We make finishing tools for the drywall and plaster trades and sell them through dealers, who also rent out and repair them.
Their customers still sand filled walls and ceilings by hand, overhead and in dust. We want a self-driving wall and ceiling sanding robot.

1. Volume: 150 a year.
2. It sands walls from 0.5 m above the floor, and walls and ceilings up to 3.0 m. It uses standard 225 mm hook-and-loop discs and presses them on with 50 N.
3. The disc stays flat on surfaces up to 5° out of square, and keeps contact over unevenness of 4 mm.
4. It passes a clear door opening of 860 mm, stows to at most 1,850 mm high, and weighs no more than 500 kg.
5. It moves along a wall without turning away from it, and turns on the spot. It travels at 0.4 m/s or more, climbs 8° ramps, and keeps every wheel loaded over a 4 mm hollow.
6. It works four hours on one charge at an average draw of 1,200 W. The dealers' chargers are 48 V.
7. It collects its own dust and holds at least 15 litres. One person empties it and changes the filter without taking panels off.
8. Protection is IP54, in rooms of up to 35 °C.
9. It stops at a button, and when a person comes close. Raised parts must not sink when power fails.
10. Tools mount on an ISO 9409-1-50-4-M6 flange, as our dealers stock them.
11. A dealer can exchange wear parts, or a failed drive unit, with hand tools.

The designer's answer:

**What decides the design**

The hard cases are a ceiling at 3.0 m with the arm stretched and 50 N pressing back on it, an 8° ramp at full weight, and a door that leaves little width for the wheels. I budget 411 kg for the whole machine.

**Decisions**

1. **Height comes from a lift and an arm together.** An arm on a fixed deck would need 1.65 m from shoulder to wrist to reach 3.0 m. Its shoulder torque would be about 440 N m. With 1,000 mm of lift, 600 + 540 mm of arm is enough. With the lift up, the shoulder axis is at 1,980 mm and the pad face 372 mm beyond the wrist, so the straight arm reaches 3,490 mm.

2. **The lift has two stages.** A single stage needs fixed rails and stops up to about 1,830 mm, which leaves 20 mm for column head and roof. Instead, a mast rises 500 mm on the column, and two leaf chains over its pulley raise the carriage 500 mm more. The roof stays at 1,625 mm. The chains double the carriage's load on the screw: about 60 kg x 2, a 22 kg mast and twice the 50 N push at a ceiling give 1,490 N. The 750 W servo gives 2.4 N m x 2 (belt) x 2π / 0.01 m x 0.9 = 2,700 N. Two 60 x 60 x 4 posts carry about 480 N m, or 15 MPa.

3. **The lift's brake sits on the screw.** A brake on the motor alone would lose the load with the belt. The load turns the 10 mm lead screw back with 1,490 x 0.01 / 2π = 2.4 N m. A 6 N m spring-applied brake holds it.

4. **Four driven wheels, each steered.** Two driven wheels with castors would have to turn the machine away from the wall to shift it sideways. Each module sweeps a radius of 124 mm, and the deck's edge is 127.5 mm from the steering axis, so no heading widens the machine. Drive force is 4 x 25 N m / 0.1 m = 1,000 N; 411 kg on 8° needs 561 N. Steering against a standing tyre takes about 1,000 N x 0.8 x 18.5 mm = 15 N m, of 40 rated.

5. **Each wheel is sprung on short links.** The 520 N spring preload acts through 94/49 and carries 998 N, about a quarter of the weight. The rate at the wheel is 44 x (94/49)² = 162 N/mm, so a 4 mm hollow leaves 350 N on the wheel. It can drop 4.6 mm.

6. **The battery hangs between the wheels.** 48 V x 125 Ah = 6 kWh. Aged to 80 %, when it is due for exchange, it still holds 4.8 kWh, which is 1,200 W for four hours; 100 Ah would be down to 3.2 hours. Its 56 kg lies low, against tipping. The belly clears the floor by 35 mm, and the crest of an 8° ramp takes 255 x tan 4° = 18 mm.

7. **Six joints in three sizes.** At full stretch under a ceiling, the disc's axis can lie 122 mm beyond the wrist, 1,262 mm from the shoulder. The shoulder then bears 74 N m from a 6 kg head, 63 from the push and about 120 from the links: 257 N m. That is 92 % of the 280 rated, and the links' share is an estimate, so it must be summed piece by piece, with hoses and cover, before release.

| Joints | Motor x ratio x efficiency | Rated |
|---|---|---|
| Base, shoulder | 2.9 x 160 x 0.7 = 325 N m | 280, held to the reducer's limit |
| Elbow | 1.25 x 160 x 0.7 | 140 N m |
| Wrist (3) | 0.54 x 100 x 0.7 | 38 N m |

 Joints meet links in turned spigots. Two 8 mm pull dowels carry the torque and six radial screws hold the joint, so a dealer can take one out whole. Power and data run through the hollow shafts. The suction hose and a conduit run outside. The tool flange measures 63 mm outside, as tools that centre on the standard's 63 don't go over 64. Its lamp ring sits on the 69 mm hub behind, since on the 63 it would leave only 4 mm for a tool's rim.

8. **The head gives way by itself.** On a rigid head, an error of 2° lifts one edge of the disc by 8 mm. Four guide rods and springs give 20 mm of travel at 7.6 N/mm, and a gimbal gives ±10° both ways. On a wall, 50 N takes 5.6 mm of travel, so a 4 mm hollow keeps contact. The force sensor then restores the push. The disc needs about 50 N x 0.6 x 75 mm = 2.3 N m, of 3.8 rated.

9. **Dust falls straight into a bin behind a door.** The inlet air whirls round a skirt, drops its coarse dust, and leaves through a pleated cartridge and an H13 filter. The bin measures 306 x 196 x 332 mm inside, 19.9 litres. It slides out on runners sloped at 9°, so it drops 3 mm and leaves its gasket within 19 mm of travel. The cartridge then comes down through the bin's space. The H13 filter comes out at the back, through its box's own latched door, which stands in an opening of the rear panel; behind a closed panel it would need the panel off.

10. **The open lift shaft is walled off from the electronics.** Air passes the cabinet only through filter mats. 330 W into 30 l/s gives a rise of 9 K.

11. **Stopping.** Two scanners look out between the chassis plates at opposite corners. They and the button act through a safety controller, which brakes the drives, then removes their torque after 0.5 s and closes the screw's brake.

**Making 150 a year**

- Chassis, column and carriage: S235 plate and tube, with DC01 sheets on the column, laser-cut, sawn and welded. The carriage's block seats are milled after welding, in one set-up.
- Mast: welded 6061, with its rail and block seats milled afterwards.
- Cabinet: 1.5 mm DC01, laser-cut, bent, welded and powder-coated.
- Joint housings and elbow: sand-cast A356 with walls from 5 mm, machined at the seats. The housings' corners at stub and inner ledge have 2.5 mm radii.
- Cups, cans and end plates: turned 6061. Rotor shafts: turned and ground C45.
- Joint and axle caps: moulded ABS, drafted, with no undercuts.
- Shroud and light diffuser: printed PA12. The shroud's slanted hose port and inner room would need a complex tool.
- Bought: motors, reducers, bearings, rails, ball screw, chains, battery, the drives in the cabinet, sensors, fans, filters and hoses.

**Assembly and service**

1. Weld the chassis and hang the belly box with its battery.
2. Bolt on the wheel modules, then gears, lids and steering motors.
3. Build screw and column on the bench. The motor's pulley slides on over its key and an end screw clamps it, so no press force reaches the servo's bearings.
4. Stand the column on the deck; add mast, shaft walls and carriage.
5. Fit dust unit, electrical plates and cabinet.
6. Build the arm from the foot outward, then the head. Close the cloth cover and strap on the hoses.

Disc, brush rim, bin, cartridge and H13 filter are reached without removing a panel.

**Check against the brief**

| Need | Verdict |
|---|---|
| 150 a year | Met by the processes chosen: the largest casting run is 450 wrist housings, which suits sand moulds |
| 0.5 to 3.0 m | Met for reach: 3,490 mm limit; at 0.5 m the wrist is 245 mm below the shoulder. Missed along corners: the shroud keeps the disc about 15 mm out of them (point 2) |
| 225 mm disc, 50 N | Met on the disc's torque, 2.3 of 3.8 N m; not yet shown for the shoulder (decision 7); force control to be tested |
| 5°, 4 mm | Met: ±10°, 5.6 mm |
| 860 mm door | Met: 775 mm |
| 1,850 mm stowed | Met for the rigid parts: 1,660 mm at the antenna; lie of the hoses to be tested |
| 500 kg | Met on paper: budget 411, the pieces add up to about 452; to be weighed |
| Along walls, on the spot | Met: each wheel steers through 270°, and 180° gives every heading |
| 0.4 m/s | Met: 0.5 m/s |
| 8° ramp | Met on drive force, also at 452 kg (617 N); tipping estimated at 14.7°, to be tested |
| 4 mm hollow | Met with evenly shared weight; arm outstretched to be tested |
| Four hours, 48 V | Met on paper: five hours when new, and four at 80 % of the capacity, with all of it used; to be tested. The chargers' 48 V fits; the buyer has to tell us their plug and whether they can charge LiFePO4 |
| Dust, 15 litres | 19.9 to the brim; how evenly dust fills the bin is to be tested. Bin, cartridge and H13 filter need no panel off |
| IP54 | To be tested; it relies on taped seams and on the seal of the H13 filter's door |
| 35 °C | About 44 °C in the cabinet; to be tested |
| Stop and hold | Button met as wired: its two channels stop every drive through the safety controller. Holding met: lift 6 against 2.4 N m, shoulder 3 x 160 = 480 against 257; stopping for a person missed, as the scanners have no proven safety level (point 1); stopping distance to be tested |
| Tool flange | Met: threads, recess, dowel and the 63 mm outside fit, and 10 mm of it is free for a tool's rim |
| Exchange of parts | Met with hand tools: a joint comes out by the pull dowels and screws of its spigots, a hub motor with its tyre by axle nuts and pivots; time to be tested |

Weak spots: the base joint's bearing sees an estimated 266 N m of tilt, of 313 allowed. The outside hoses keep base and wrist to about ±170° in daily work. The driver boards' copper temperature and current sensing are still to be proved; their copper has to be laid out for 18 A on the large boards and 4 A on the small ones, and both kinds run in a closed joint before release.

**To be done next**

The model that follows has a remedy for neither of these yet; point 1 holds up its release.

1. Fit laser scanners certified to PL d for protecting people, as a test can't give that level. They are usually taller than the 50 mm between the plates, so their place has to be worked out.
2. Ask the buyer whether the strip along corners may be finished by hand. If not, a head that reaches into them has to be worked out.

design.py (build123d, millimetres) builds the pieces and their assembly, and ends with product, the parts list, where each made piece names the folder of its shop programs. Its other words: bodies: what moves as one, the first standing still; joins: how the copies of a body hold; joints: a tree, each at 0 in the pose drawn; stops: copies that meet at the end of a range; loops: pins that close a linkage; couples: gears, screws, belts and cables; springs: their two ends; cables: drawn only; order: each copy with the way it comes from, and how far; show: about six seconds of the product at work; yearly: how many are made in a year; spec: the ratings, loads, sizes and flows of such a product; drives: what moves each axis; tools: tool points with their payload. Part 1 of 6:

FILE: design.py
"""Wall and ceiling sanding robot: four steered wheels, a two-stage lift, a six-axis arm and a sprung disc head."""

import math
from collections import defaultdict
from functools import cache
from types import SimpleNamespace as Sizes

from build123d import *


# Chassis
LENGTH, WIDTH, RIM = 830, 775, 15
BASE_Z, BASE_T, BASE_L, BASE_W = 272, 8, 790, 755
TUBE_H, TUBE_W, TUBE_T = 50, 30, 3
DECK_Z, DECK_T = BASE_Z + BASE_T + TUBE_H, 8
FLOOR = DECK_Z + DECK_T
SIDE_TUBE_Y, END_TUBE_X, CROSS_TUBE_X = 330, 337, 165
SIDE_TUBE_L, END_TUBE_L = 642, 590
BAY_T, KEY_HOLE = 3, 11  # plates that close the frame, and the holes that a key reaches the cabinet's screws through
BELLY_X, BELLY_Y, BELLY_Z, BELLY_T, BELLY_LIP = 128, 345, 35, 3, 23
BELLY_BOLTS = [(s * (BELLY_X + 13), y) for s in (1, -1) for y in (-285, -95, 95, 285)]
BELLY_SCREWS = [(s * (BELLY_X - 12), z) for s in (1, -1) for z in (70, 150, 230)]
BATTERY = (240, 620, 215)
SKID_X, SKID_T, BELLY_STRIP_T = 60, 8, 5
BATTERY_Z = BELLY_Z + BELLY_T + SKID_T
BATTERY_BOLTS = [(x, s * 322) for s in (1, -1) for x in (-SKID_X, SKID_X)]
CABLE_HATCH = (-60, 165)

# Cabinet
HALF_L, HALF_W = LENGTH / 2 - RIM, WIDTH / 2 - RIM
SKIN, CORNER, GAP, FLANGE = 1.5, 35, 1, 22
POD_TOP, TOP, TOWER_X, SEAM_X = 825, 1625, 10, -120
WELL_Y, WELL_Z, NOTCH_X, NOTCH_Y = 125, 548, -285, 225
WELL_BACK = -4
SILL_SCREWS = [(-24, -247), (-6, -283)]
HATCH_X, HATCH_Z = 204, 1341
REAR_Y = 250
DOOR_X0, DOOR_X1, DOOR_Z0, DOOR_Z1, DOOR_DEPTH, DOOR_GAP = -102, 274, 362, 760, 16, 2
DOOR_Z, DOOR_AXIS_X, LATCH_X = (DOOR_Z0 + DOOR_Z1) / 2, DOOR_X1 - 14, -56
RECESS_X0, RECESS_X1, RECESS_Z, RECESS_H, RECESS_DEPTH, DIVIDER_X = 86, 327, 1260, 76, 30, 167
BUTTONS_X = (127, 201, 247, 285)
PANEL_HOLE = 22.3  # IEC 60947-5-1 mounting hole
LIGHT_X, LIGHT_Z = 290, 504
CORNER_X, CORNER_Y, CORNER_Z0, CORNER_Z1 = 318, 290, 302, 427
SCANNER = (HALF_L - CORNER, CORNER - HALF_W)
SCANNER_BOLTS = [(325, -326), (356, -292)]
SKIN_BOLTS_X, POD_BOLTS_X = (-80, 90, 180), (-300, -160)
FLANGE_Y, CLINCH_HOLE = HALF_W - 13, 6.4
EDGE_Z, DECK_FOAM = FLOOR + 5.5, 8  # where a panel has no foot flange, its edge sinks into foam on the deck
STRIP_T, HINGE_T, HINGE_GAP, HINGE_BUSH = 4, 5, 1.7, 7
TOP_SCREWS = [(x, s * (HALF_W - 14)) for s in (1, -1) for x in (230, 340)]
REAR_SCREWS = [(s * (REAR_Y - 10), z) for s in (1, -1) for z in (380, 780, 1180, 1580)]
PUCK = (253, -200)
LOOP_Z, LOOP_R, LOOP_OUT, HOSE_D = 1390, 57, 10, 36
SOCKET_AT = (150, 560)
# Cooling air comes in low on the near side and leaves high on the far side: 30 l/s carry the cabinet's 330 W at a rise of 9 K
FAN_AT, FAN_SIZE, FAN_SCREWS, FAN_DEPTH = (-122, 660), 204, 186, 58
VENT_AT, VENT_SIZE, VENT_SCREWS, MAT_DEPTH = (95, 1440), 250, 232, 20
SLOT_W, SLOT_PITCH, FILTER_RIM = 6, 12, 18
CHAIN_Y, HOSE_Y, ELBOW_Z, HOSE_ELBOW_Z = 150, 196, 1290, 1405
LAMP = (-378, 803)

# Wheel modules; in their own frame the legs stand toward +x and the spring toward +y
STEER_X, STEER_Y = 255, 260
WHEEL_R, TYRE_W, RIM_D = 100, 74, 150
TABLE_Z, TABLE_T, TABLE_D, HOUSING_D = 214, 22, 196, 206
RING_D, RING_BORE, RING_H, TABLE_BOSS = 100, 70, 13, 78
HOUSING_BOLTS = 120
MODULE, GEAR_TEETH, PINION_TEETH, GEAR_Z, GEAR_W, GEAR_BOLTS = 1.5, 63, 21, 316, 15, 50
MESH, BACKLASH = MODULE * (GEAR_TEETH + PINION_TEETH) / 2, 0.2
LID_T, LID_SCREWS = 6, [(76, a) for a in (80, 147, 213, 280)]
GEARBOX_BOLTS, GEARBOX_PILOT = 65, 50
PIN_D, PIN_L, PIN_ANGLE = 10, 90, 68  # two pins stand in the housing and locate the lid, and so the gears' centres
GROOVE_W, GROOVE_H, GUARD_T = 10, 11, 2  # the hub motor's cable lies in a covered groove over the tyre
GUARD_SCREWS = [(-13, -58), (13, -58), (0, 48)]
TABLE_BORE, HUB_CABLE, GEAR_BORE = 30, 6, 38
LEG_HOLE = (47, 150)
AXLE_CAP_L, CABLE_LEAN = 38.5, 55
PIVOT_X, LEG_Y, LEG_T, LINK_T, LEG_BOLTS_X = 49, 54.5, 16, 12, (37, 55)
LINK_Y = LEG_Y + LEG_T + 2.1
AXLE_END = LINK_Y + LINK_T + 14.5
DAMPER_X, DAMPER_Y, DAMPER_Z0, DAMPER_Z1, SPRING_Z0, SPRING_Z1 = -45, 56.5, 80, 203, 96, 189
COIL_D, COIL_WIRE, COIL_TURNS = 30, 4.5, 7
DAMPER_IN, DAMPER_OUT, DAMPER_PIN, LUG_Y, LUG_T = 12, 9, 16, 37.5, 13
CORNERS = {"front near": (-1, -1, -58), "rear near": (1, -1, -130), "rear far": (1, 1, -45), "front far": (-1, 1, -135)}
STEER_MIDDLE, STEER_SWING = -90, 135

# Lift; the mast stands 150 above its lowest place
LIFT_DOWN, LIFT_UP = 150, 350
SHELF_Z, SHELF_TIP, SHELF_Y, SHELF_T, SHELF_DEPTH, CHEEK_T = 1125, -385, 105, 12, 59, 8
CARRIAGE_Z, CARRIAGE_FRONT, NOSE_L, NOSE_RISE = 865, -45, 65, 14
RAIL_Y, RAIL_W, RAIL_H, RAIL_PITCH, BLOCK_H, BLOCK_L, BLOCK_HOLES = 75, 23, 22, 60, 40, 84, 35
WEB_X, WEB_T = 22, 10
MAST_X0, MAST_X1, MAST_Y, MAST_T, MAST_Z0, MAST_TOP, CAP_X1, CAP_H, CAP_T = 0, 105, 115, 5, 585, 1775, 200, 23, 2
WEB_TOP, BROW_Z, BRUSH_Z, BRUSH_W = 1625, 1500, 711, 12
CAP_SCREWS_X = (15, 75)
CARRIAGE_BLOCKS, MAST_BLOCKS = (910, 1070), (640, 1000)
BAR_X, BAR_T, POST, POST_T, POST_TOP, FOOT_T = WEB_X + WEB_T + BLOCK_H, 12, 60, 4, 1450, 12
POST_X = BAR_X + BAR_T
POST_Z = FLOOR + FOOT_T
COLUMN_BOLTS = [(x, s * 104) for s in (1, -1) for x in (52, 190, 240)]
SCREW_X, SCREW_LEAD, BELT_CENTRES, DRIVE_Z, DRIVE_T = 96, 10, 100.7, 400, 12
SCREW_TOP, NUT_Z, BRACKET_H, BELT_Z = 1154, 684, 30, 377
TIE_T, SUPPORT_D, SUPPORT_H, SUPPORT_CIRCLE, SCREW_BRAKE_H, SCREW_TAIL = 8, 86, 26, 72, 36, 15
MOTOR_PLATE_T, SERVO_FLANGE, GUARD_X = 6, 10.5, 50
BRACKET_BOLTS = [(y, NUT_Z + BRACKET_H / 2) for y in (-26, 0, 26)]
KEY, KEY_L, KEY_DEPTH, PULLEY_SEAT = 5, 16, 3, 17  # DIN 6885: 3 deep in the shaft and 2.3 in the hub
SMALL_PULLEY, LARGE_PULLEY, BELT_PITCH = 24, 48, 5
SERVO_SHAFT, SERVO_SHAFT_L, SERVO_TAP, PULLEY_PLAY = 19, 40, 16, 0.02  # shaft end 19 h6 x 40 with a DIN 332 M6 centre hole, in an H7 bore
END_WASHER_D, END_WASHER_T = 28, 4
SHEAVE_X, SHEAVE_Z, SHEAVE_R, SHEAVE_W, LEAF_Y = 66, 1700, 56, 90, 22
ANCHOR_L, ANCHOR_OUT, NUT_M8 = 55, 23, 6.8  # the anchors' studs, and how far they stand out; each sets its chain by 13 either way
LIMITS_X, LIMITS_Z = 99, (MAST_Z0 - LIFT_DOWN + 8, MAST_Z0 + LIFT_UP - 8)  # they switch 8 before the stops
SHAFT_X, WALL_SCREW_X, WALL_SCREWS_Z = 108, 126, (390, 730, 1070, 1410)  # the walls between lift shaft and cabinet
# The top is located by the skins and the shaft by the column: they stand TOP_PLAY apart, and the hood's edge sinks 4 +- 3 into foam on the column
TOP_PLAY, HOOD_FOAM, HOOD_BITE, FOAM_W, LEDGE_Y = 5, 12, 4, 14, 141
HOOD_Y, HOOD_X, PILE_X, PILE_W, PILE_H = WELL_Y + TOP_PLAY, CAP_X1 + TOP_PLAY + 1, 6, 10, 8
BRAKE_LEAD_Z, LIMIT_LEAD_Y, LEAD_HOLE = 1290, 110.5, 7
CHAIN_X, HOSE_X, STRAND_X, GUIDE_Z, HOSE_GUIDE_Z = -215, -257, -18, 1075, 1160

# Arm
ARM_X, FOOT_D, FOOT_H, FOOT_BOLTS = -288, 200, 58, 170
FOOT_DOWELS = [(0, s * FOOT_BOLTS / 2) for s in (1, -1)]
SHELF_HOLE, ARM_CABLE = 60, 9
UPPER_ARM, FOREARM = 600, 540
SLEW, RISE = 15, 45
CUP, CUP_FLOOR, SPIGOT, RADIAL_AT, SLIDE_FIT, GLUE = 30, 12, 17.5, 9, 0.05, 0.03
MOUTH, SEAL_H, CAST_WALL, CAST_RADIUS, BRAKE_H, BRAKE_BOLTS, SPACER_H = -7, 7, 5, 2.5, 18, 56, 12
SPIGOT_PIN, PILOT_L, DOWEL_IN, TUBE_STEP, LEAD_FLAT_L = 8, 8, 6, 0.5, 17
PRELOAD_GAP, TUBE_SEAL_H, FLAT_WALL = 1.5, 3, 0.8  # the wave spring's room behind the floating bearing, the tube's seal, the wall under a rotor shaft's flat
BOARD_BORE, BOARD_T, LUG_Z = 20, 1.6, 8
BOARD_NOTCHES = {"link": 0, "motor": 180, "signals": 245}  # where leads come up past a driver board's rim
LINK_ENDS = [(25, 55), (18, 0), (25, 300)]  # radius and angle of its plus terminal, CAN sockets and minus terminal
ELBOW_SEAT, ELBOW_STUB, ELBOW_BACK, SEAT_DEPTH = 46, 54, 45, 20
TOOL_L, TOOL_CIRCLE, TOOL_RECESS = 70, 50, 31.5  # ISO 9409-1-50-4-M6


def joint_sizes(**given):
    """One size of arm joint. Its z runs from the reducer's output face into the housing, and its stub points along x."""
    j = Sizes(**given)
    j.seal, j.seat = j.flange - 10, j.d / 2 + 4
    j.ledge = j.gear + j.can_flange
    j.can, j.can_end = j.stator + 12 + 2 * (j.stator > 60), j.gear + 16 + j.stack
    j.brake_z = j.can_end + 7
    j.board = j.brake_z + BRAKE_H + 2 + SPACER_H
    j.top = j.board + 19
    j.cap_circle, j.rear_bore = j.d - 9, j.d - 19
    j.leads, j.tube_seat = j.can_end - 10, j.shaft.tube - TUBE_STEP
    return j


LARGE = Sizes(bore=25, outside=37, width=7, inner=28.8, hollow=17, tube=15, tube_bore=12, gland=21, steady=(21, 4), brake=68, board=90, notch=12, bridge=(26, 150), phases=10.4, lead=2.6, core=3.2, name="large")
SMALL = Sizes(bore=17, outside=26, width=5, inner=19.9, hollow=11, tube=9, tube_bore=7, gland=13, steady=(14, 4.5), brake=62, board=65, notch=10, bridge=(19, 127), phases=3.5, lead=1.6, core=2, name="small")
J32 = joint_sizes(size=32, d=150, rear=124, stub_z=67, stub=100, spigot=92, radial=6, flange=138, pilot=113, flange_z=26, gear=44, circle=125, bolt=6, bolt_l=35, bolts=12, out=80, out_circle=55, out_bolt=8, can_flange=7, ledge_h=17, stator=85, stack=40, magnet=52, window=30, shaft=LARGE,
                  centring=30, dowel=6, dowel_at=33, flat=0, ratio=160, rated=280, peak=430, speed=120)
J25 = joint_sizes(size=25, d=120, rear=114, stub_z=58, stub=100, spigot=92, radial=6, flange=107, pilot=86, flange_z=22, gear=36, circle=96, bolt=5, bolt_l=28, bolts=8, out=62, out_circle=42, out_bolt=6, can_flange=6, ledge_h=15, stator=69, stack=30, magnet=42, window=34, shaft=LARGE,
                  centring=26, dowel=6, dowel_at=25.5, flat=3, ratio=160, rated=140, peak=220, speed=180)
J17 = joint_sizes(size=17, d=92, rear=94, stub_z=42, stub=80, spigot=74, radial=5, flange=79, pilot=63, flange_z=18, gear=30, circle=71, bolt=4, bolt_l=25, bolts=6, out=40, out_circle=24, out_bolt=4, can_flange=5, ledge_h=14, stator=50, stack=22, magnet=30, window=18, shaft=SMALL,
                  centring=16, dowel=4, dowel_at=16.5, flat=2, ratio=100, rated=38, peak=70, speed=180)
UPPER_TUBE = UPPER_ARM - J32.seat - J25.seat
FORE_TUBE = FOREARM - ELBOW_STUB - J17.seat

# Sleeve. A hood: its mouth (z, radius), its neck (x, z, radius), the depth of its folds, and the reach and half width of its sections,
# which fan out evenly from the corner between mouth and neck
CLOTH = 1
HOODS = {
    "base": ((-58, 76), (99, 67, 54), 9, [(184, 79), (207, 84), (231, 89), (259, 91), (276, 91), (262, 91), (241, 66)]),
    "shoulder": ((-5, 75.5), (125, 67, 54), 12, [(217, 90), (234, 98), (248, 99), (246, 98), (221, 92), (190, 77), (140, 56)]),
    "elbow": ((-5, 60), (105, 58, 54), 7, [(175, 64), (189, 66), (204, 67), (222, 68), (198, 74), (170, 57), (122, 56)]),
    "forearm": ((-16, 54), (90, 46, 43.5), 5, [(152, 57), (160, 56), (174, 57), (172, 60), (149, 58), (124, 46), (111, 46)]),
    "first wrist": ((-6, 46), (80, 42, 43.5), 10, [(178, 64), (192, 76), (202, 77), (195, 76), (173, 70), (155, 56), (131, 46)]),
    "second wrist": ((-6, 46), (68, 42, 43.5), 9, [(134, 63), (145, 68), (156, 69), (165, 69), (168, 66), (162, 57), (140, 49)]),
    "third wrist": ((-50, 42), (68, 42, 43.5), 10, [(163, 45), (193, 58), (215, 64), (229, 65), (222, 65), (208, 60), (190, 50)]),
}
UPPER_STRAPS, FORE_STRAPS, STRAP_W, CUFF_W = (235, 455), (170, 445), 12, 7

# Head; in its own frame z runs from the tool flange to the wall, and x is up
SENSOR_L, BACK_T, HEAD_GAP, HEAD_TRAVEL, YOKE_T, BUSH_L = 51, 12, 36, 20, 12, 55
YOKE_Z = SENSOR_L + BACK_T + HEAD_GAP
GUIDES = [(x, y) for x in (-48, 48) for y in (-40, 40)]
ROD_D, ROD_L, ROD_WASHER_T = 9.99, YOKE_T + HEAD_GAP + BUSH_L, 1.2  # linear shaft 10 g6, 60 HRC
ROD_SEAT, BOX_BACK = 9.95, 36  # the junction box stands behind the back plate, out of the motor's swing at full travel
GIMBAL_Z, GIMBAL, GIMBAL_BORE, GIMBAL_T, TILT, STOP_PIN = 186, 124, 100, 12, 10, 15
YOKE_Y, ARM_T, ARM_SCREWS_X = GIMBAL / 2 + 1.7, 10, (-22, 22)
HUB_Z, HUB_R, LEDGE_Z, SHROUD_R, PAD_Z, PAD_D, SANDER_BOLTS = 176, 42, 243, 127, 260, 225, 54
PORT, PORT_LEAN = (-62, 52, 219), 35
HEAD_SPRING, HEAD_WIRE = 14, 1.3
SHROUD_FLOOR, LIMITER_D = 5, 8
LIGHT_RING, LIGHT_H, LIGHT_FLOOR, LEDGE_BEVEL = (113.5, 125.5), 18, 1.6, (8, 5)  # the lamps face the wall, past the ledge's bevel

# Dust unit and electrics
BIN_X0, BIN_X1, BIN_Y0, BIN_Y1, BIN_Z0, BIN_Z1, BIN_LIP, BIN_T = -78, 232, -332, -132, 406, 740, 14, 2
STAND_X0, STAND_X1, STAND_Y0, STAND_Y1, STAND_Z, STAND_T = -100, 275, -346, -124, 750, 3
STAND_BOLTS = [(STAND_X0 - 24, -300), (STAND_X0 - 24, -170), (STAND_X1 + 24, -140)]
DRUM, DRUM_D, DRUM_H, DRUM_BOLTS, DRUM_T = (158, -239), 210, 300, 226, 5
INLET_R, INLET_ANGLE, INLET_IN, INLET_OUT = 85, 135, 60, 50
FILTER_D, FILTER_H, PLEATS, PLEAT_DEPTH, TIE_ROD_L = 125, 270, 60, 25, 300  # 0.76 square metres
SKIRT_D, SKIRT_H, SKIRT_T, VALVE_H = 133, 120, 2, 49
FAN_OUTLET = (75, 37, 28)
EXHAUST_AT, EXHAUST, EXHAUST_DEPTH, EXHAUST_SCREWS = (-127, 1112), 200, 90, 180
EXHAUST_DOOR, EXHAUST_PROUD = (156, 176), 4  # the outlet filter's own door, and how far it stands out of the rear panel
RIM_BEVEL, RIM_LAND = 20, 0.5
# The bin runs down a slope as it is drawn: it has dropped off its gasket after 19, and its mouth comes under the gasket only after 20
BIN_SLOPE, BIN_MOUTH, MOUTH_SHIFT = 9, 134, 7
RUNNER, RUNNER_Z, RUNNER_PLAY, HANGER_T = (12, 5, 190), 700, 1.5, 3
LID_GAP = 1.6  # spacers stop the drum's lid with its gasket squeezed by a fifth
DRUM_TOP = STAND_Z + STAND_T + DRUM_H
POWER_Y, POWER_X0, POWER_X1, POWER_TOP, PLATE_T = 234, -105, 140, 790, 5
POWER_BOLTS = [(x, POWER_Y + 24) for x in (-45, 115)]
CONTROL_X, CONTROL_Y0, CONTROL_Y1, CONTROL_Z0, CONTROL_Z1 = POST_X + POST, -108, 330, 640, 1245
BACK_GAP = 2  # between the control plate and the welded sheet above it, a taped seam
CONTROL_BOLTS = [(s * RAIL_Y, z) for s in (1, -1) for z in (652, 990, 1234)]
# Bought electrical units: width, height and depth, and their places across and up their plate
POWER_UNITS = {
    "Main breaker": ((40, 80, 70), [(-60, 455)]),
    "Contactor": ((56, 70, 70), [(10, 455), (85, 455)]),
    "Bus terminal": ((200, 40, 40), [(25, 575)]),
    "Converter 24 V": ((110, 110, 50), [(-35, 710)]),
    "Converter 12 V": ((80, 110, 40), [(95, 710)]),
}
CONTROL_UNITS = {
    "Wheel drive": ((80, 130, 45), [(-50, 740), (50, 740), (150, 740), (250, 740)]),
    "Servo drive": ((70, 130, 60), [(-50, 905), (40, 905)]),
    "Safety controller": ((90, 100, 90), [(150, 905)]),
    "Network switch": ((60, 100, 70), [(250, 905)]),
    "Control terminal": ((36, 100, 50), [(308, 905)]),
    "Arm controller": ((220, 200, 100), [(20, 1112)]),
    "Computer": ((150, 200, 70), [(235, 1112)]),
}

TIGHT = 0.006  # on the radius of a bearing's seat: M7 in a bore, m5 on a shaft
LIGHT_PRESS, FLOATING, BONDED = 0.004, 0.008, 0.012  # on the radius, for thin bearings: k5 on a shaft; a bore that the ring slides in, and one that it is bonded in
PITCH = {3: 0.5, 4: 0.7, 5: 0.8, 6: 1, 8: 1.25, 10: 1.5, 12: 1.75}
CLEAR = {3: 3.4, 4: 4.5, 5: 5.5, 6: 6.6, 8: 9, 10: 11, 12: 13.5}
SHOULDER_SCREWS = {8: (13, 5.5, 6, 11), 10: (16, 7, 8, 13), 12: (18, 9, 10, 16), 16: (24, 11, 12, 18)}  # ISO 7379: head across and high, thread and its length
PIN_OVER = 0.02  # a dowel's hole is reamed so much under size where it is pressed, and over size where it slides
CUT = Mode.SUBTRACT
X, Y, Z = Vector(1, 0, 0), Vector(0, 1, 0), Vector(0, 0, 1)


# ---------------------------------------------------------------- places and features


def polar(r, angle):
    return r * math.cos(math.radians(angle)), r * math.sin(math.radians(angle))


def circle_of(d, count, start=0):
    return [polar(d / 2, start + 360 * k / count) for k in range(count)]


def square_of(side, x=0, y=0):
    return [(x + a * side / 2, y + b * side / 2) for a in (1, -1) for b in (1, -1)]


def facing(point, way, across=None):
    """The place at a point whose z looks along way."""
    return Plane(point, x_dir=across, z_dir=way).location


def on_z(spots, z, way=1):
    return [facing((x, y, z), Z * way) for x, y in spots]


def on_y(spots, y, way=1):
    return [facing((x, y, z), Y * way) for x, z in spots]


def on_x(spots, x, way=1):
    return [facing((x, y, z), X * way) for y, z in spots]


def radial(d, z, count=6, start=0):
    """The six places of a spigot joint's screws."""
    return [facing((x, y, z), (x, y, 0)) for x, y in circle_of(d, count, start)]


def radial_pins(d, z):
    """The places of the two dowels that clock a spigot joint and carry its torque."""
    return radial(d, z, 2, 90)


def rail_holes(blocks):
    """Where a rail begins and ends, and its screws, for two blocks that run the lift's stroke."""
    low, high = blocks[0] - BLOCK_L / 2 - LIFT_DOWN, blocks[1] + BLOCK_L / 2 + LIFT_UP
    count = int((high - low - 30) // RAIL_PITCH) + 1
    return low, high, [(low + high) / 2 + RAIL_PITCH * (k - (count - 1) / 2) for k in range(count)]


def outline(points, plane=Plane.XY):
    """A face through corners (u, v) or (u, v, radius)."""
    face = Face(Wire.make_polygon([(p[0], p[1], 0) for p in points]))
    for p in points:
        if len(p) > 2:
            face = face.fillet_2d(p[2], [face.vertices().sort_by_distance((p[0], p[1], 0))[0]])
    return plane * face


def strip(points, t):
    """The section of bent sheet: its outer line through (u, v) or (u, v, outside radius), and thickness t to the left of it."""
    line = [Vector(p[0], p[1]) for p in points]
    ways = [(b - a).normalized() for a, b in zip(line, line[1:])]
    one, other = [], []
    for k, p in enumerate(points):
        a, b = ways[max(k - 1, 0)], ways[min(k, len(ways) - 1)]
        q = line[k] + Z.cross(a + b) * (t / (1 + a.dot(b)))
        turn, r = a.cross(b).Z, p[2] if len(p) > 2 else 2 * t
        radii = ((), ()) if abs(turn) < 1e-6 else ((r,), (r - t,)) if turn > 0 else ((r - t,), (r,))
        one.append((p[0], p[1], *radii[0]))
        other.append((q.X, q.Y, *radii[1]))
    return one + other[::-1]


def prism_z(points, z0, z1, mode=Mode.ADD):
    extrude(outline(points, Plane.XY.offset(z0)), z1 - z0, dir=Z, mode=mode)


def prism_y(points, y0, y1, mode=Mode.ADD):
    extrude(outline(points, Plane.XZ.offset(-y0)), y1 - y0, dir=Y, mode=mode)


def prism_x(points, x0, x1, mode=Mode.ADD):
    extrude(outline(points, Plane.YZ.offset(x0)), x1 - x0, dir=X, mode=mode)


def oblong(u0, u1, v0, v1, r=0):
    return [(u, v, r) if r else (u, v) for u, v in ((u0, v0), (u1, v0), (u1, v1), (u0, v1))]


def block(x0, x1, y0, y1, z0, z1, mode=Mode.ADD):
    with Locations(((x0 + x1) / 2, (y0 + y1) / 2, (z0 + z1) / 2)):
        Box(abs(x1 - x0), abs(y1 - y0), abs(z1 - z0), mode=mode)


def section_of(points, edge):
    """A turned piece's half section through (r, z), with every outside corner broken."""
    line = [Vector(r, z) for r, z in points]
    sense = sum(a.cross(b).Z for a, b in zip(line, line[1:] + line[:1]))
    out = []
    for a, p, b in zip(line[-1:] + line[:-1], line, line[1:] + line[:1]):
        u, v = (p - a).normalized(), (b - p).normalized()
        size = min(edge, (p - a).length / 3, (b - p).length / 3)
        corner = edge and p.X > 0 and u.cross(v).Z * math.copysign(1, sense) > 0.99
        out += [p - u * size, p + v * size] if corner else [p]
    return outline([(p.X, p.Y) for p in out], Plane.XZ)


def turned(points, edge=0.5, at=None, mode=Mode.ADD):
    """Revolves a half section about z, or about the z of each place given."""
    if at is None:
        revolve(section_of(points, edge), Axis.Z, mode=mode)
    else:
        one = Solid.revolve(section_of(points, edge), 360, Axis.Z)
        add([one.moved(place) for place in at], mode=mode)


def ring(bore, d, z0, z1, edge=0.3, at=None, mode=Mode.ADD):
    turned([(bore / 2, z0), (d / 2, z0), (d / 2, z1), (bore / 2, z1)], edge, at, mode)


def holes(places, d, depth):
    """Plain holes, from each place down its z."""
    ring(0, d, -depth, 0, 0, places, CUT)


def tapped(places, d, depth):
    """Blind threads, with the tap drill's run-out and point."""
    core, end = (d - PITCH[d]) / 2, depth + 2.5 * PITCH[d]
    turned([(0, 2), (d / 2, 2), (d / 2, -depth), (core, -depth), (core, -end), (0, -end - 0.6 * core)], 0, places, CUT)


def reamed(places, d, depth):
    """Blind dowel holes, with the drill's point."""
    turned([(0, 2), (d / 2, 2), (d / 2, -depth), (0, -depth - 0.3 * d)], 0, places, CUT)


def hexagon(flats, z0, z1, mode=Mode.ADD):
    prism_z(circle_of(flats / math.cos(math.pi / 6), 6), z0, z1, mode)


def flatted(d, flat, z0, z1):
    """Cuts a bore with one flat toward +x."""
    add(Solid.make_cylinder(d / 2, z1 - z0, Plane.XY.offset(z0)) - Solid.make_box(d, 2 * d, z1 - z0, Plane((flat, -d, z0))), mode=CUT)


def keyed(d, width, reach, z0, z1):
    """Cuts a bore with a keyway toward +x."""
    ring(0, d, z0, z1, 0, mode=CUT)
    block(0, reach, -width / 2, width / 2, z0, z1, CUT)


def hull(circles):
    """The face that a band encloses round circles (u, v, radius), given anticlockwise."""
    sides = []
    for (ax, ay, ar), (bx, by, br) in zip(circles, circles[1:] + circles[:1]):
        sides.append(math.atan2(by - ay, bx - ax) - math.acos((ar - br) / math.hypot(bx - ax, by - ay)))
    spot = lambda c, a: (c[0] + c[2] * math.cos(a), c[1] + c[2] * math.sin(a), 0)
    edges = []
    for k, c in enumerate(circles):
        a, b = sides[k - 1], sides[k]
        edges.append(Edge.make_three_point_arc(spot(c, a), spot(c, a + (b - a) % math.tau / 2), spot(c, b)))
        edges.append(Edge.make_line(spot(c, b), spot(circles[(k + 1) % len(circles)], b)))
    return Face(Wire(edges))


def involute(teeth):
    """The face of a 20 degree spur gear, with a tooth on +x."""
    pitch = MODULE * teeth / 2
    base, root, tip = pitch * math.cos(math.radians(20)), pitch - 1.25 * MODULE, pitch + MODULE
    roll = lambda r: math.tan(a := math.acos(min(base / r, 1))) - a
    half = lambda r: math.degrees((math.pi * MODULE - BACKLASH) / (4 * pitch) + roll(pitch) - roll(r))
    radii = [(low := max(root, base)) + (tip - low) * f for f in (0, 0.45, 1)]
    edges = []
    for k in range(teeth):
        at = lambda r, side, k=k: (*polar(r, 360 * k / teeth + side * half(r)), 0)
        edges += [Edge.make_three_point_arc(*[at(r, side) for r in radii]) for side in (-1, 1)]
        edges += [Edge.make_line(at(root, side), at(low, side)) for side in (-1, 1) if low > root]
        edges += [Edge.make_line(at(tip, -1), at(tip, 1)), Edge.make_line(at(root, 1), at(root, -1, k + 1))]
    return Face(Wire(edges))


def thread(d, start, end, male=False, pitch=None):
    return {"male": male, "d": d, "pitch": pitch or PITCH[d], "from": list(start), "to": list(end)}


def shoulder_thread(d):
    *_, size, tip = SHOULDER_SCREWS[d]
    return [thread(size, (0, 0, 0), (0, 0, -tip), True)]


def threads_at(places, d, depth):
    return [thread(d, p.position, (p * Pos(0, 0, -depth)).position) for p in places]


# ---------------------------------------------------------------- standard parts


@cache
def screw(standard, d, length):
    key = {3: 2.5, 4: 3, 5: 4, 6: 5, 8: 6, 10: 8}[d]
    tip = [(0, -length), (d / 2 - 0.1 * d, -length), (d / 2, 0.1 * d - length)]
    with BuildPart() as part:
        if standard == "ISO4762":
            r = {3: 5.5, 4: 7, 5: 8.5, 6: 10, 8: 13, 10: 16}[d] / 2
            turned(tip + [(d / 2, 0), (r, 0), (r, 0.9 * d), (0.9 * r, d), (0, d)], 0)
            hexagon(key, 0.45 * d, d, CUT)
        elif standard == "ISO4026":
            turned(tip + [(d / 2, 0), (0, 0)], 0)
            hexagon(d / 2, -0.4 * d, 0, CUT)
        elif standard == "ISO7380":
            r, h = {3: 5.7, 4: 7.6, 5: 9.5, 6: 10.5, 8: 14}[d] / 2, 0.55 * d
            turned(tip + [(d / 2, 0), (r, 0), (r, 0.15 * h), (0.9 * r, 0.4 * h), (0.45 * r, h), (0, h)], 0)
            hexagon(0.6 * d, 0.2 * d, h, CUT)
        else:
            turned(tip + [(d / 2, -0.62 * d), (1.12 * d, 0), (0, 0)], 0)
            hexagon(0.6 * d, -0.4 * d, 0, CUT)
    return part.part


@cache
def shoulder_screw(d, length):
    """ISO 7379; z = 0 is the shoulder's end, which bears on the work."""
    with BuildPart() as part:
        r, (head, high, size, tip) = (d - 0.04) / 2, SHOULDER_SCREWS[d]
        turned([(0, -tip), (size / 2, -tip), (size / 2, 0), (r, 0), (r, length), (head / 2, length), (head / 2, length + high), (0, length + high)], 0.3)
        hexagon(d / 2, length + 0.3 * d, length + d, CUT)
    return part.part


@cache
def sleeve_ring(bore, d, height, edge=0.3):
    """A washer, bush, spacer, bearing ring or fitted coil spring, standing on z = 0."""
    with BuildPart() as part:
        ring(bore, d, 0, height, edge)
    return part.part


@cache
def hex_nut(d, flats, height):
    with BuildPart() as part:
        hexagon(flats, 0, height)
        ring(0, d, 0, height, 0, mode=CUT)
    return part.part


@cache
def o_ring(bore, cord):
    with BuildPart() as part:
        Torus((bore + cord) / 2, cord / 2)
    return part.part


@cache
def lip_seal(bore, d, height):
    with BuildPart() as part:
        a, b = bore / 2, d / 2
        turned([(a, 0), (b, 0), (b, height), (b - 1.5, height), (b - 1.5, 2), (a + 1.5, 2), (a + 1.5, height - 1), (a, height - 1)], 0.3)
    return part.part


# ---------------------------------------------------------------- chassis


def steering_place(sx, sy):
    """A steering axis on the floor, with x toward its pinion."""
    return Pos(sx * STEER_X, sy * STEER_Y) * Rot(Z=math.degrees(math.atan2(-sy, sx)))


STEERING = [steering_place(sx, sy) for sx, sy, _ in CORNERS.values()]
LID_PINS = [polar(HOUSING_BOLTS / 2, s * PIN_ANGLE) for s in (1, -1)]
PIN_Z = FLOOR + LID_T - PIN_L
SCANNER_PLACES = [Rot(Z=0), Rot(Z=180)]
CABINET_BOLTS = [(x, s * FLANGE_Y) for x in SKIN_BOLTS_X + POD_BOLTS_X for s in (1, -1)]
BAY_ENDS = Vector(SIDE_TUBE_L - END_TUBE_X - TUBE_W / 2, -SIDE_TUBE_Y - TUBE_W / 2), Vector(END_TUBE_X + TUBE_W / 2, SIDE_TUBE_Y - TUBE_W / 2 - END_TUBE_L)


def make_base_plate():
    top = BASE_Z + BASE_T
    with BuildPart() as part:
        with BuildSketch(Plane.XY.offset(BASE_Z)):
            RectangleRounded(BASE_L, BASE_W, 40)
            RectangleRounded(200, 560, 20, mode=CUT)  # battery terminals and cables
        extrude(amount=BASE_T)
        holes([p * Pos(0, 0, top) for p in STEERING], RING_D - 8, BASE_T)
        holes([p * q for p in STEERING for q in on_z(circle_of(HOUSING_BOLTS, 4), top)], CLEAR[8], BASE_T)
        holes([p * q for p in STEERING for q in on_z(LID_PINS, top)], CLEAR[10], BASE_T)
        holes(on_z(BELLY_BOLTS, top), 6, BASE_T)
        holes(on_z(CABINET_BOLTS, top), KEY_HOLE, BASE_T)
    return part.part


def make_deck_plate():
    a, b, cut = LENGTH / 2, WIDTH / 2, CORNER_X - GAP
    half = [(cut, -b), (cut, -347), (374, GAP - CORNER_Y), (a, GAP - CORNER_Y), (a, b, CORNER + RIM)]
    with BuildPart() as part:
        prism_z(half + [(-p[0], -p[1], *p[2:]) for p in half], DECK_Z, FLOOR)
        extrude([p * Pos(0, 0, DECK_Z) * hull([(0, 0, 67), (MESH, 0, 28)]) for p in STEERING], DECK_T, dir=Z, mode=CUT)
        prism_z(oblong(-310, -195, -120, 120, 20), DECK_Z, FLOOR, CUT)
        prism_z(oblong(-135, WELL_BACK - 4, -110, CABLE_HATCH[1] + 45, 20), DECK_Z, FLOOR, CUT)
        holes([p * q for p in STEERING for q in on_z([polar(*s) for s in LID_SCREWS], FLOOR)], 5, DECK_T)
        holes([p * q for p in SCANNER_PLACES for q in on_z(SCANNER_BOLTS, FLOOR)], 5, DECK_T)
        holes(on_z(CABINET_BOLTS, FLOOR), CLEAR[5], DECK_T)
        holes(on_z(STAND_BOLTS + POWER_BOLTS, FLOOR), 6, DECK_T)
        holes(on_z(COLUMN_BOLTS, FLOOR), 8, DECK_T)
        holes([p * q for p in STEERING for q in on_z(square_of(GEARBOX_BOLTS, MESH)[:2], FLOOR)], 9, DECK_T)  # room for the gearbox's screws
    return part.part


def box_tube(w, h, t, length):
    """A length of hollow section along z, with a vent hole."""
    with BuildPart() as part:
        with BuildSketch():
            RectangleRounded(w, h, 1.5 * t)
            RectangleRounded(w - 2 * t, h - 2 * t, 0.5 * t, mode=CUT)
        extrude(amount=length)
        holes(on_x([(0, 50)], w / 2), 4.5, t)
    return part.part


def make_side_tube():
    return box_tube(TUBE_W, TUBE_H, TUBE_T, SIDE_TUBE_L)


def make_end_tube():
    return box_tube(TUBE_W, TUBE_H, TUBE_T, END_TUBE_L)


def make_cross_tube():
    return box_tube(TUBE_W, TUBE_H, TUBE_T, 2 * SIDE_TUBE_Y - TUBE_W)


def make_bay_plate():
    """Closes the frame, and so the steering gears' case, behind a scanner."""
    with BuildPart() as part:
        block(0, (BAY_ENDS[1] - BAY_ENDS[0]).length, -BAY_T, 0, 0, TUBE_H)
    return part.part


def make_tube_cap():
    with BuildPart() as part:
        with BuildSketch():
            RectangleRounded(TUBE_W - TUBE_T, TUBE_H - TUBE_T, TUBE_T)
        extrude(amount=-BAY_T)
    return part.part


def make_belly_half():
    a, lip = BELLY_X, BELLY_X + BELLY_LIP
    with BuildPart() as part:
        prism_y(strip([(0, BELLY_Z), (a, BELLY_Z, 7), (a, BASE_Z - BELLY_T, 7), (lip, BASE_Z - BELLY_T)], BELLY_T), -BELLY_Y, BELLY_Y)
        holes(on_z(BELLY_BOLTS, BASE_Z), CLEAR[6], BELLY_T)
    return part.part


def make_belly_strip():
    with BuildPart() as part:
        block(BELLY_X - 23, BELLY_X - BELLY_T, -BELLY_STRIP_T / 2, BELLY_STRIP_T / 2, BELLY_Z + 12, BASE_Z - 17)
        holes(on_y(BELLY_SCREWS[:3], BELLY_STRIP_T / 2), 5, BELLY_STRIP_T)
    return part.part


def make_battery_skid():
    with BuildPart() as part:
        block(-8, 8, -SKID_T / 2, SKID_T / 2, 6 - BELLY_Y, BELLY_Y - 6)
        holes(on_y([(0, y) for _, y in BATTERY_BOLTS[::2]], SKID_T / 2), 6, SKID_T)
    return part.part


def make_belly_cover():
    with BuildPart() as part:
        prism_y([(-BELLY_X, BELLY_Z, 7), (BELLY_X, BELLY_Z, 7), (BELLY_X, BASE_Z - GAP), (-BELLY_X, BASE_Z - GAP)], BELLY_Y, BELLY_Y + BELLY_T)
        holes(on_y(BELLY_SCREWS, BELLY_Y + BELLY_T), CLEAR[5], BELLY_T)
    return part.part


def make_battery():
    w, l, h = BATTERY
    with BuildPart() as part:
        prism_z(oblong(-w / 2, w / 2, -l / 2, l / 2, 6), 0, h)
        block(-80, 80, -l / 2 - 22, l / 2 + 22, 0, 4)
        holes(on_z(BATTERY_BOLTS, 4), CLEAR[6], 4)
        ring(0, 16, 0, 12, at=on_z([(CABLE_HATCH[0] + dx, CABLE_HATCH[1] - 60) for dx in (-25, 0, 25)], h))
    return part.part


# ---------------------------------------------------------------- wheel modules


def make_steering_housing():
    low, seat = TABLE_Z + TABLE_T + 1, BASE_Z - RING_H
    with BuildPart() as part:
        turned([(RING_D / 2 - TIGHT, BASE_Z), (HOUSING_D / 2, BASE_Z), (HOUSING_D / 2, low + 8), (TABLE_D / 2, low), (93, low), (93, low + 9), (46, low + 9), (46, seat), (RING_D / 2 - TIGHT, seat)])
        tapped(on_z(circle_of(HOUSING_BOLTS, 4), BASE_Z), 8, 16)
        reamed(on_z(LID_PINS, BASE_Z), PIN_D - PIN_OVER, BASE_Z - PIN_Z + 1)
    return part.part


LEG_BOLTS = [(x, s * (LEG_Y + LEG_T / 2)) for x in LEG_BOLTS_X for s in (1, -1)]
LUG_BOLTS = [(DAMPER_X + dx, LUG_Y + LUG_T / 2) for dx in (-10, 10)]


def make_turntable():
    top, seat, r = TABLE_Z + TABLE_T, BASE_Z - RING_H, TABLE_D / 2
    with BuildPart() as part:
        turned([(TABLE_BORE / 2, TABLE_Z), (r - 3, TABLE_Z), (r, TABLE_Z + 3), (r, top), (TABLE_BOSS / 2, top), (TABLE_BOSS / 2, seat), (RING_BORE / 2 + TIGHT, seat), (RING_BORE / 2 + TIGHT, BASE_Z + 2.8), (TABLE_BORE / 2, BASE_Z + 2.8)])  # the gear clamps the ring, not the boss
        tapped(on_z(circle_of(GEAR_BOLTS, 6), BASE_Z + 2.8), 6, 14)
        holes(on_z(LEG_BOLTS, top), CLEAR[8], TABLE_T)
        holes(on_z(LUG_BOLTS, top), CLEAR[5], TABLE_T)
        block(-GROOVE_W / 2, GROOVE_W / 2, -r, 0, TABLE_Z, TABLE_Z + GROOVE_H, CUT)
        tapped(on_z(GUARD_SCREWS, TABLE_Z, -1), 4, 10)
    return part.part


def make_cable_guard():
    with BuildPart() as part:
        prism_z(oblong(-20, 20, -66, 56, 5), TABLE_Z - GUARD_T, TABLE_Z)
        holes(on_z(GUARD_SCREWS, TABLE_Z), CLEAR[4], GUARD_T)
    return part.part


def make_slewing_outer_ring():
    return sleeve_ring(85.2, RING_D, RING_H, 0.5)


def make_slewing_inner_ring():
    return sleeve_ring(RING_BORE, 85.1, RING_H, 0.5)


def make_steering_seal():
    return lip_seal(TABLE_BOSS, 92, 7)


GEAR_BLANK = [(GEAR_BORE / 2, 3), (RING_BORE / 2 + 0.08, 3), (RING_BORE / 2 + 0.08, 0), (TABLE_BOSS / 2, 0), (TABLE_BOSS / 2, GEAR_Z - BASE_Z),
              (MODULE * (GEAR_TEETH + 2) / 2, GEAR_Z - BASE_Z), (MODULE * (GEAR_TEETH + 2) / 2, GEAR_Z - BASE_Z + GEAR_W), (32, GEAR_Z - BASE_Z + GEAR_W), (32, 12), (GEAR_BORE / 2, 12)]


def make_steering_gear():
    low = GEAR_Z - BASE_Z
    with BuildPart() as part:
        turned(GEAR_BLANK)
        extrude(Pos(0, 0, low) * (Face(Wire.make_circle(60)) - involute(GEAR_TEETH)), GEAR_W, dir=Z, mode=CUT)
        holes(on_z(circle_of(GEAR_BOLTS, 6), 12), CLEAR[6], 9)
    return part.part


PINION_BLANK = oblong(14.02 / 2, MODULE * (PINION_TEETH + 2) / 2, 0, GEAR_W + 3)


def make_steering_pinion():
    with BuildPart() as part:
        turned(PINION_BLANK)
        extrude(Face(Wire.make_circle(25)) - involute(PINION_TEETH), GEAR_W + 3, dir=Z, mode=CUT)
        block(0, 9.3, -2.5, 2.5, 0, GEAR_W + 3, CUT)  # DIN 6885 keyway
    return part.part


def make_steering_lid():
    with BuildPart() as part:
        extrude(hull([(0, 0, 84), (MESH, 0, 54)]), LID_T, dir=Z)
        holes(on_z([(MESH, 0)], LID_T), GEARBOX_PILOT, LID_T)
        holes(on_z(LID_PINS, LID_T), PIN_D + PIN_OVER, LID_T)
        holes(on_z([(0, 0)], LID_T), 20, LID_T)
        holes(on_z([polar(*s) for s in LID_SCREWS], LID_T), CLEAR[6], LID_T)  # wide, so that the lid follows its pins
        holes(on_z(square_of(GEARBOX_BOLTS, MESH), LID_T), 5, LID_T)
    return part.part


def make_grommet():
    with BuildPart() as part:
        turned([(6, -LID_T - 1), (10.1, -LID_T - 1), (10.1, 0), (13, 0), (13, 2), (HUB_CABLE / 2, 2), (HUB_CABLE / 2, 1), (6, 0)], 0.3)  # the cable turns in its lip
    return part.part


def sealing_plug(bore, cable):
    r = bore / 2
    with BuildPart() as part:
        turned([(cable / 2, -16), (r - 1, -16), (r + 0.2, -13), (r + 0.2, 0), (r + 2.5, 0), (r + 2.5, 2), (cable / 2, 2)], 0.3)
    return part.part


def make_cable_seal():
    """Grips the hub motor's cable and shuts the turntable's bore, inside the gear and its bearing."""
    return sealing_plug(TABLE_BORE, HUB_CABLE)


STEER_MOTOR_H, STEER_SHAFT = 190, FLOOR + LID_T - GEAR_Z + 2


def make_steering_motor():
    with BuildPart() as part:
        with BuildSketch():
            Rectangle(80, 80)
            Circle(52, mode=Mode.INTERSECT)
        extrude(amount=8)
        turned([(0, -3), (GEARBOX_PILOT / 2 - 0.015, -3), (GEARBOX_PILOT / 2 - 0.015, 0), (30, 0), (30, 80), (0, 80)])
        prism_z(oblong(-30, 30, -30, 30, 12), 80, STEER_MOTOR_H)
        block(-12, 12, 30, 40, 150, 175)
        holes(on_z(square_of(GEARBOX_BOLTS), 8), CLEAR[5], 8)
        holes([facing((0, 0, -3), -Z)], 17.1, 43)
    return part.part


def make_steering_motor_shaft():
    seat = GEAR_W + 3 - STEER_SHAFT
    with BuildPart() as part:
        turned([(0, -STEER_SHAFT), (7, -STEER_SHAFT), (7, seat), (8.5, seat), (8.5, 39.9), (0, 39.9)], 0.3)
        block(5, 9, -2.48, 2.48, 2 - STEER_SHAFT, seat - 2)
        holes([facing((0, 0, -STEER_SHAFT), -Z)], 5, 12)
    return part.part


def make_pinion_washer():
    return sleeve_ring(5.3, 20, 1.6)

def make_fork_leg():
    with BuildPart() as part:
        prism_y([(PIVOT_X - 16, WHEEL_R - 18, 15), (PIVOT_X + 16, WHEEL_R - 18, 15), (PIVOT_X + 16, TABLE_Z), (PIVOT_X - 22, TABLE_Z)], -LEG_T / 2, LEG_T / 2)
        holes(on_y([(PIVOT_X, WHEEL_R)], LEG_T / 2), 10, LEG_T)
        holes(on_y([LEG_HOLE], LEG_T / 2), CLEAR[6], LEG_T)
        tapped(on_z([(x, 0) for x in LEG_BOLTS_X], TABLE_Z), 8, 16)
    return part.part


def make_damper_lug():
    with BuildPart() as part:
        prism_y([(DAMPER_X - 16, DAMPER_Z1 - 10, 6), (DAMPER_X + 16, DAMPER_Z1 - 10, 6), (DAMPER_X + 16, TABLE_Z), (DAMPER_X - 16, TABLE_Z)], LUG_Y, LUG_Y + LUG_T)
        holes(on_y([(DAMPER_X, DAMPER_Z1)], LUG_Y + LUG_T), 8, LUG_T)
        tapped(on_z(LUG_BOLTS, TABLE_Z), 5, 10)
    return part.part


CAP_SCREWS = [(0, WHEEL_R - 24), (0, WHEEL_R + 24)]


def swing_link(circles, threads, d):
    with BuildPart() as part:
        extrude(Plane.XZ.offset(LINK_T / 2) * hull(circles), LINK_T, dir=Y)
        holes(on_y([(PIVOT_X, WHEEL_R)], LINK_T / 2), 16, LINK_T)
        holes(on_y(threads, LINK_T / 2), d, LINK_T)
        prism_y(oblong(-7.15, 7.15, WHEEL_R - 9.2, WHEEL_R + 9.2, 2), -LINK_T / 2, LINK_T / 2, CUT)  # takes the axle's flats
    return part.part


def make_spring_link():
    return swing_link([(DAMPER_X, DAMPER_Z0, 15), (PIVOT_X, WHEEL_R, 18), (0, WHEEL_R, 24)], [(DAMPER_X, DAMPER_Z0)], SHOULDER_SCREWS[DAMPER_PIN][2])


def make_cable_link():
    return swing_link([(0, WHEEL_R, 31), (PIVOT_X, WHEEL_R, 18)], CAP_SCREWS, 4)


def axle_cap_room():
    """The inside of an axle cap, with the slot that the motor's cable leaves by."""
    deep = AXLE_CAP_L - 2
    with BuildPart() as part:
        revolve(outline([(0, 0), (16.5, 0), (15.5, deep, 2), (0, deep)], Plane.XZ), Axis.Z)
        extrude(Rot(Z=CABLE_LEAN) * outline([(-5, 0), (5, 0), (4, deep - 0.2, 3), (-4, deep - 0.2, 3)], Plane.YZ.offset(10)), 22, dir=(*polar(1, CABLE_LEAN), 0))
    return part.part


def make_axle_cap():
    with BuildPart() as part:
        revolve(outline([(0, 0), (30, 0), (30, 3), (18.9, 3, 1), (17.9, AXLE_CAP_L, 4), (0, AXLE_CAP_L)], Plane.XZ), Axis.Z)
        add(axle_cap_room(), mode=CUT)
        holes(on_z([(0, z - WHEEL_R) for _, z in CAP_SCREWS], 3), CLEAR[4], 3)
    return part.part


def make_link_bush():
    return sleeve_ring(12.02, 16.04, LINK_T)


def make_link_washer():
    return sleeve_ring(12.2, 22, 2, 0)


def make_hub_motor_axle():
    half = [(12, 0), (12, 30.1), (17, 30.1), (17, 40), (12, 44), (12, LINK_Y), (6, LINK_Y), (6, AXLE_END), (0, AXLE_END)]
    with BuildPart() as part:
        turned([(r, -z) for r, z in half[:0:-1]] + half[1:], 0.3)
        prism_z(oblong(-7, 7, -9, 9, 2.5), 0.2 - LINK_Y - LINK_T, LINK_Y + LINK_T - 0.2)
    return part.part


def make_hub_motor_shell():
    r = RIM_D / 2
    half = [(12.05, 30), (30, 30), (58, 27), (66, 27), (68, 33), (r, 33)]
    with BuildPart() as part:
        turned(half + [(a, -z) for a, z in half[::-1]])
        ring(0, 7, -2, 2.5, 0.6, [p for way in (1, -1) for p in on_z(circle_of(120, 8), 27 * way, way)])
    return part.part


def make_tyre():
    w, blocks, grip = TYRE_W / 2, 18, RIM_D / 2 + GLUE
    with BuildPart() as part:
        revolve(outline([(grip, 4 - w), (RIM_D / 2 + 6, -w), (WHEEL_R, -w, 15), (WHEEL_R, w, 15), (RIM_D / 2 + 6, w), (grip, w - 4)], Plane.XZ), Axis.Z)
        for side in (1, -1):
            groove = outline([(y, z * side) for y, z in ((-14, -5), (-10, -6), (1, 16), (13, 38), (9, 38), (-3, 17))], Plane.YZ.offset(WHEEL_R - 5))
            extrude([Rot(Z=360 * (k + side / 4) / blocks) * groove for k in range(blocks)], 10 * groove.normal_at().X, mode=CUT)
    return part.part


def make_damper_tube():
    seat, piston = SPRING_Z1 - DAMPER_Z1, 160 - DAMPER_Z1
    with BuildPart() as part:
        turned([(0, seat + 3), (15, seat + 3), (15, seat), (9, seat), (9, piston - DAMPER_OUT - 14), (4.05, piston - DAMPER_OUT - 14), (4.05, piston - DAMPER_OUT - 6), (7, piston - DAMPER_OUT - 6), (7, piston + DAMPER_IN), (0, piston + DAMPER_IN)], 0)
        prism_y([(-9, seat + 3), (9, seat + 3), (9, 9, 8.5), (-9, 9, 8.5)], -5.7, 5.7)
        holes(on_y([(0, 0)], 5.7), 10.02, 12)
    return part.part


def make_damper_rod():
    seat, piston = SPRING_Z0 - DAMPER_Z0, 160 - DAMPER_Z0
    with BuildPart() as part:
        turned([(0, seat - 3), (15, seat - 3), (15, seat), (9, seat), (9, seat + 5), (4, seat + 5), (4, piston - 6), (6.95, piston - 6), (6.95, piston), (0, piston)], 0)
        block(-9, 9, -5.7, 5.7, 0, seat - 3)
        ring(0, DAMPER_PIN + 7, -24.6, 0, 0, on_y([(0, 0)], LINK_Y - DAMPER_Y - 0.2))
        holes(on_y([(0, 0)], LINK_Y - DAMPER_Y), DAMPER_PIN + 0.02, 25)
    return part.part


def make_wheel_spring():
    r, length = (COIL_D - COIL_WIRE) / 2, SPRING_Z1 - SPRING_Z0
    rise = length - COIL_WIRE - 1
    with BuildPart() as part:
        with BuildLine() as path:
            Helix(rise / COIL_TURNS, rise, r, center=(0, 0, (length - rise) / 2))
        sweep(Plane(path.line @ 0, z_dir=path.line % 0) * Face(Wire.make_circle(COIL_WIRE / 2 - 0.05)), path.line, is_frenet=True)
        for z in (0, length - COIL_WIRE + 0.5):
            ring(2 * r - COIL_WIRE - 0.4, COIL_D + 0.4, z, z + COIL_WIRE - 0.5, 0)  # closed and ground ends
    return part.part


# ---------------------------------------------------------------- lift

MOTOR_X, DRIVE_TOP = SCREW_X + BELT_CENTRES, DRIVE_Z + DRIVE_T
INSIDE_Y = RAIL_Y - POST / 2
STOP_L = 20
SERVO_BOLTS, SUPPORT_BOLTS, NUT_BOLTS = circle_of(90, 4, 45), circle_of(70, 4, 45), circle_of(51, 4, 45) + circle_of(51, 2, 90)
BELT_TAKE_UP = 2  # the motor's plate slides so far each way to tension the belt
MOTOR_Z, SUPPORT_TOP, HEAD_TOP = DRIVE_TOP + MOTOR_PLATE_T, SCREW_TOP + SUPPORT_H, POST_TOP + FOOT_T
TAKE_UP_BOLTS = [(u, v) for u in (-25, 25) for v in (-52, 52)]
TIE_BOLTS = [polar(SUPPORT_CIRCLE / 2, a) for a in (-110, 0, 110)]
SCREW_BRAKE_BOLTS = circle_of(SUPPORT_CIRCLE, 3, 60)


def rail_threads(blocks):
    """The heights of a rail's screws and of its two end stops."""
    low, high, screws = rail_holes(blocks)
    return [low - STOP_L / 2, *screws, high + STOP_L / 2]


def block_bolts(blocks):
    return [p for s in (1, -1) for z in blocks for p in square_of(BLOCK_HOLES, s * RAIL_Y, z)]


def make_column_foot():
    with BuildPart() as part:
        prism_z(oblong(38, 260, 2 - WELL_Y, WELL_Y - 2, 8), FLOOR, POST_Z)
        holes(on_z([(SCREW_X, 0)], POST_Z), 86, FOOT_T)  # the screw's pulley is pressed on through it
        holes(on_z(COLUMN_BOLTS, POST_Z), CLEAR[8], FOOT_T)
    return part.part


def column_post(side):
    middle = POST_X + POST / 2
    with BuildPart() as part:
        add(box_tube(POST, POST, POST_T, POST_TOP - POST_Z))
        holes(on_x([(0, z - POST_Z) for _, z in CONTROL_BOLTS[:3]], POST / 2), 4, POST_T)
        holes(on_y([(WALL_SCREW_X - middle, z - POST_Z) for z in WALL_SCREWS_Z], side * POST / 2, side), 4, POST_T)
        if side > 0:
            holes(on_y([(LIMITS_X - middle, z - POST_Z + dz) for z in LIMITS_Z for dz in (-8, 8)], POST / 2), 3, POST_T)
    return part.part


def make_near_post():
    return column_post(-1)


def make_far_post():
    return column_post(1)


def make_rail_bar():
    with BuildPart() as part:
        block(-BAR_T / 2, BAR_T / 2, -20, 20, DRIVE_TOP + 10, POST_TOP - 20)
        holes(on_x([(0, z) for z in rail_threads(MAST_BLOCKS)], -BAR_T / 2, -1), 6, BAR_T)
    return part.part


def make_column_gusset():
    with BuildPart() as part:
        prism_y([(CONTROL_X, POST_Z), (252, POST_Z), (252, DRIVE_TOP + 10), (CONTROL_X + 14, 620), (CONTROL_X, 620)], -CHEEK_T / 2, CHEEK_T / 2)
    return part.part


def make_drive_shelf():
    wide = RAIL_Y - CHEEK_T / 2
    half = [(GUARD_X, INSIDE_Y), (CONTROL_X + 8, INSIDE_Y, 7), (CONTROL_X + 8, wide), (250, wide)]
    with BuildPart() as part:
        with BuildSketch(Plane.XY.offset(DRIVE_Z)):
            add(outline([(p[0], -p[1], *p[2:]) for p in half] + half[::-1]))
            with Locations((SCREW_X, 0)):
                Circle(20, mode=CUT)
            with Locations((MOTOR_X, 0)):
                Circle(27, mode=CUT)
        extrude(amount=DRIVE_T)
        holes(on_z([(SCREW_X + u, v) for u, v in SUPPORT_BOLTS], DRIVE_TOP), 6, DRIVE_T)
        holes(on_z([(MOTOR_X + u, v) for u, v in TAKE_UP_BOLTS], DRIVE_TOP), 6, DRIVE_T)
    return part.part


def make_motor_plate():
    with BuildPart() as part:
        with BuildSketch():
            RectangleRounded(92, 126, 5)
            Circle(35.15, mode=CUT)
            with Locations(*TAKE_UP_BOLTS):
                SlotCenterToCenter(2 * BELT_TAKE_UP, CLEAR[6], mode=CUT)
        extrude(amount=-MOTOR_PLATE_T)
        holes(on_z(SERVO_BOLTS, 0), 6, MOTOR_PLATE_T)
    return part.part


def make_belt_guard():
    back = POST_X + 12
    with BuildPart() as part:
        prism_z(strip([(back, INSIDE_Y), (GUARD_X, INSIDE_Y), (GUARD_X, -INSIDE_Y), (back, -INSIDE_Y)], SKIN), POST_Z, DRIVE_Z)
    return part.part


def make_lower_column_back():
    with BuildPart() as part:
        block(CONTROL_X, CONTROL_X + SKIN, -POST, POST, DRIVE_TOP, CONTROL_Z0)
    return part.part


def make_upper_column_back():
    with BuildPart() as part:
        block(CONTROL_X, CONTROL_X + SKIN, -POST, POST, CONTROL_Z1 + BACK_GAP, POST_TOP)
        holes(on_x([(0, BRAKE_LEAD_Z)], CONTROL_X + SKIN), LEAD_HOLE, SKIN)
    return part.part


def make_lead_grommet():
    with BuildPart() as part:
        turned([(1.5, -SKIN - 1), (LEAD_HOLE / 2 + 0.1, -SKIN - 1), (LEAD_HOLE / 2 + 0.1, 0), (5, 0), (5, 1.5), (1.5, 1.5)], 0.3)
    return part.part
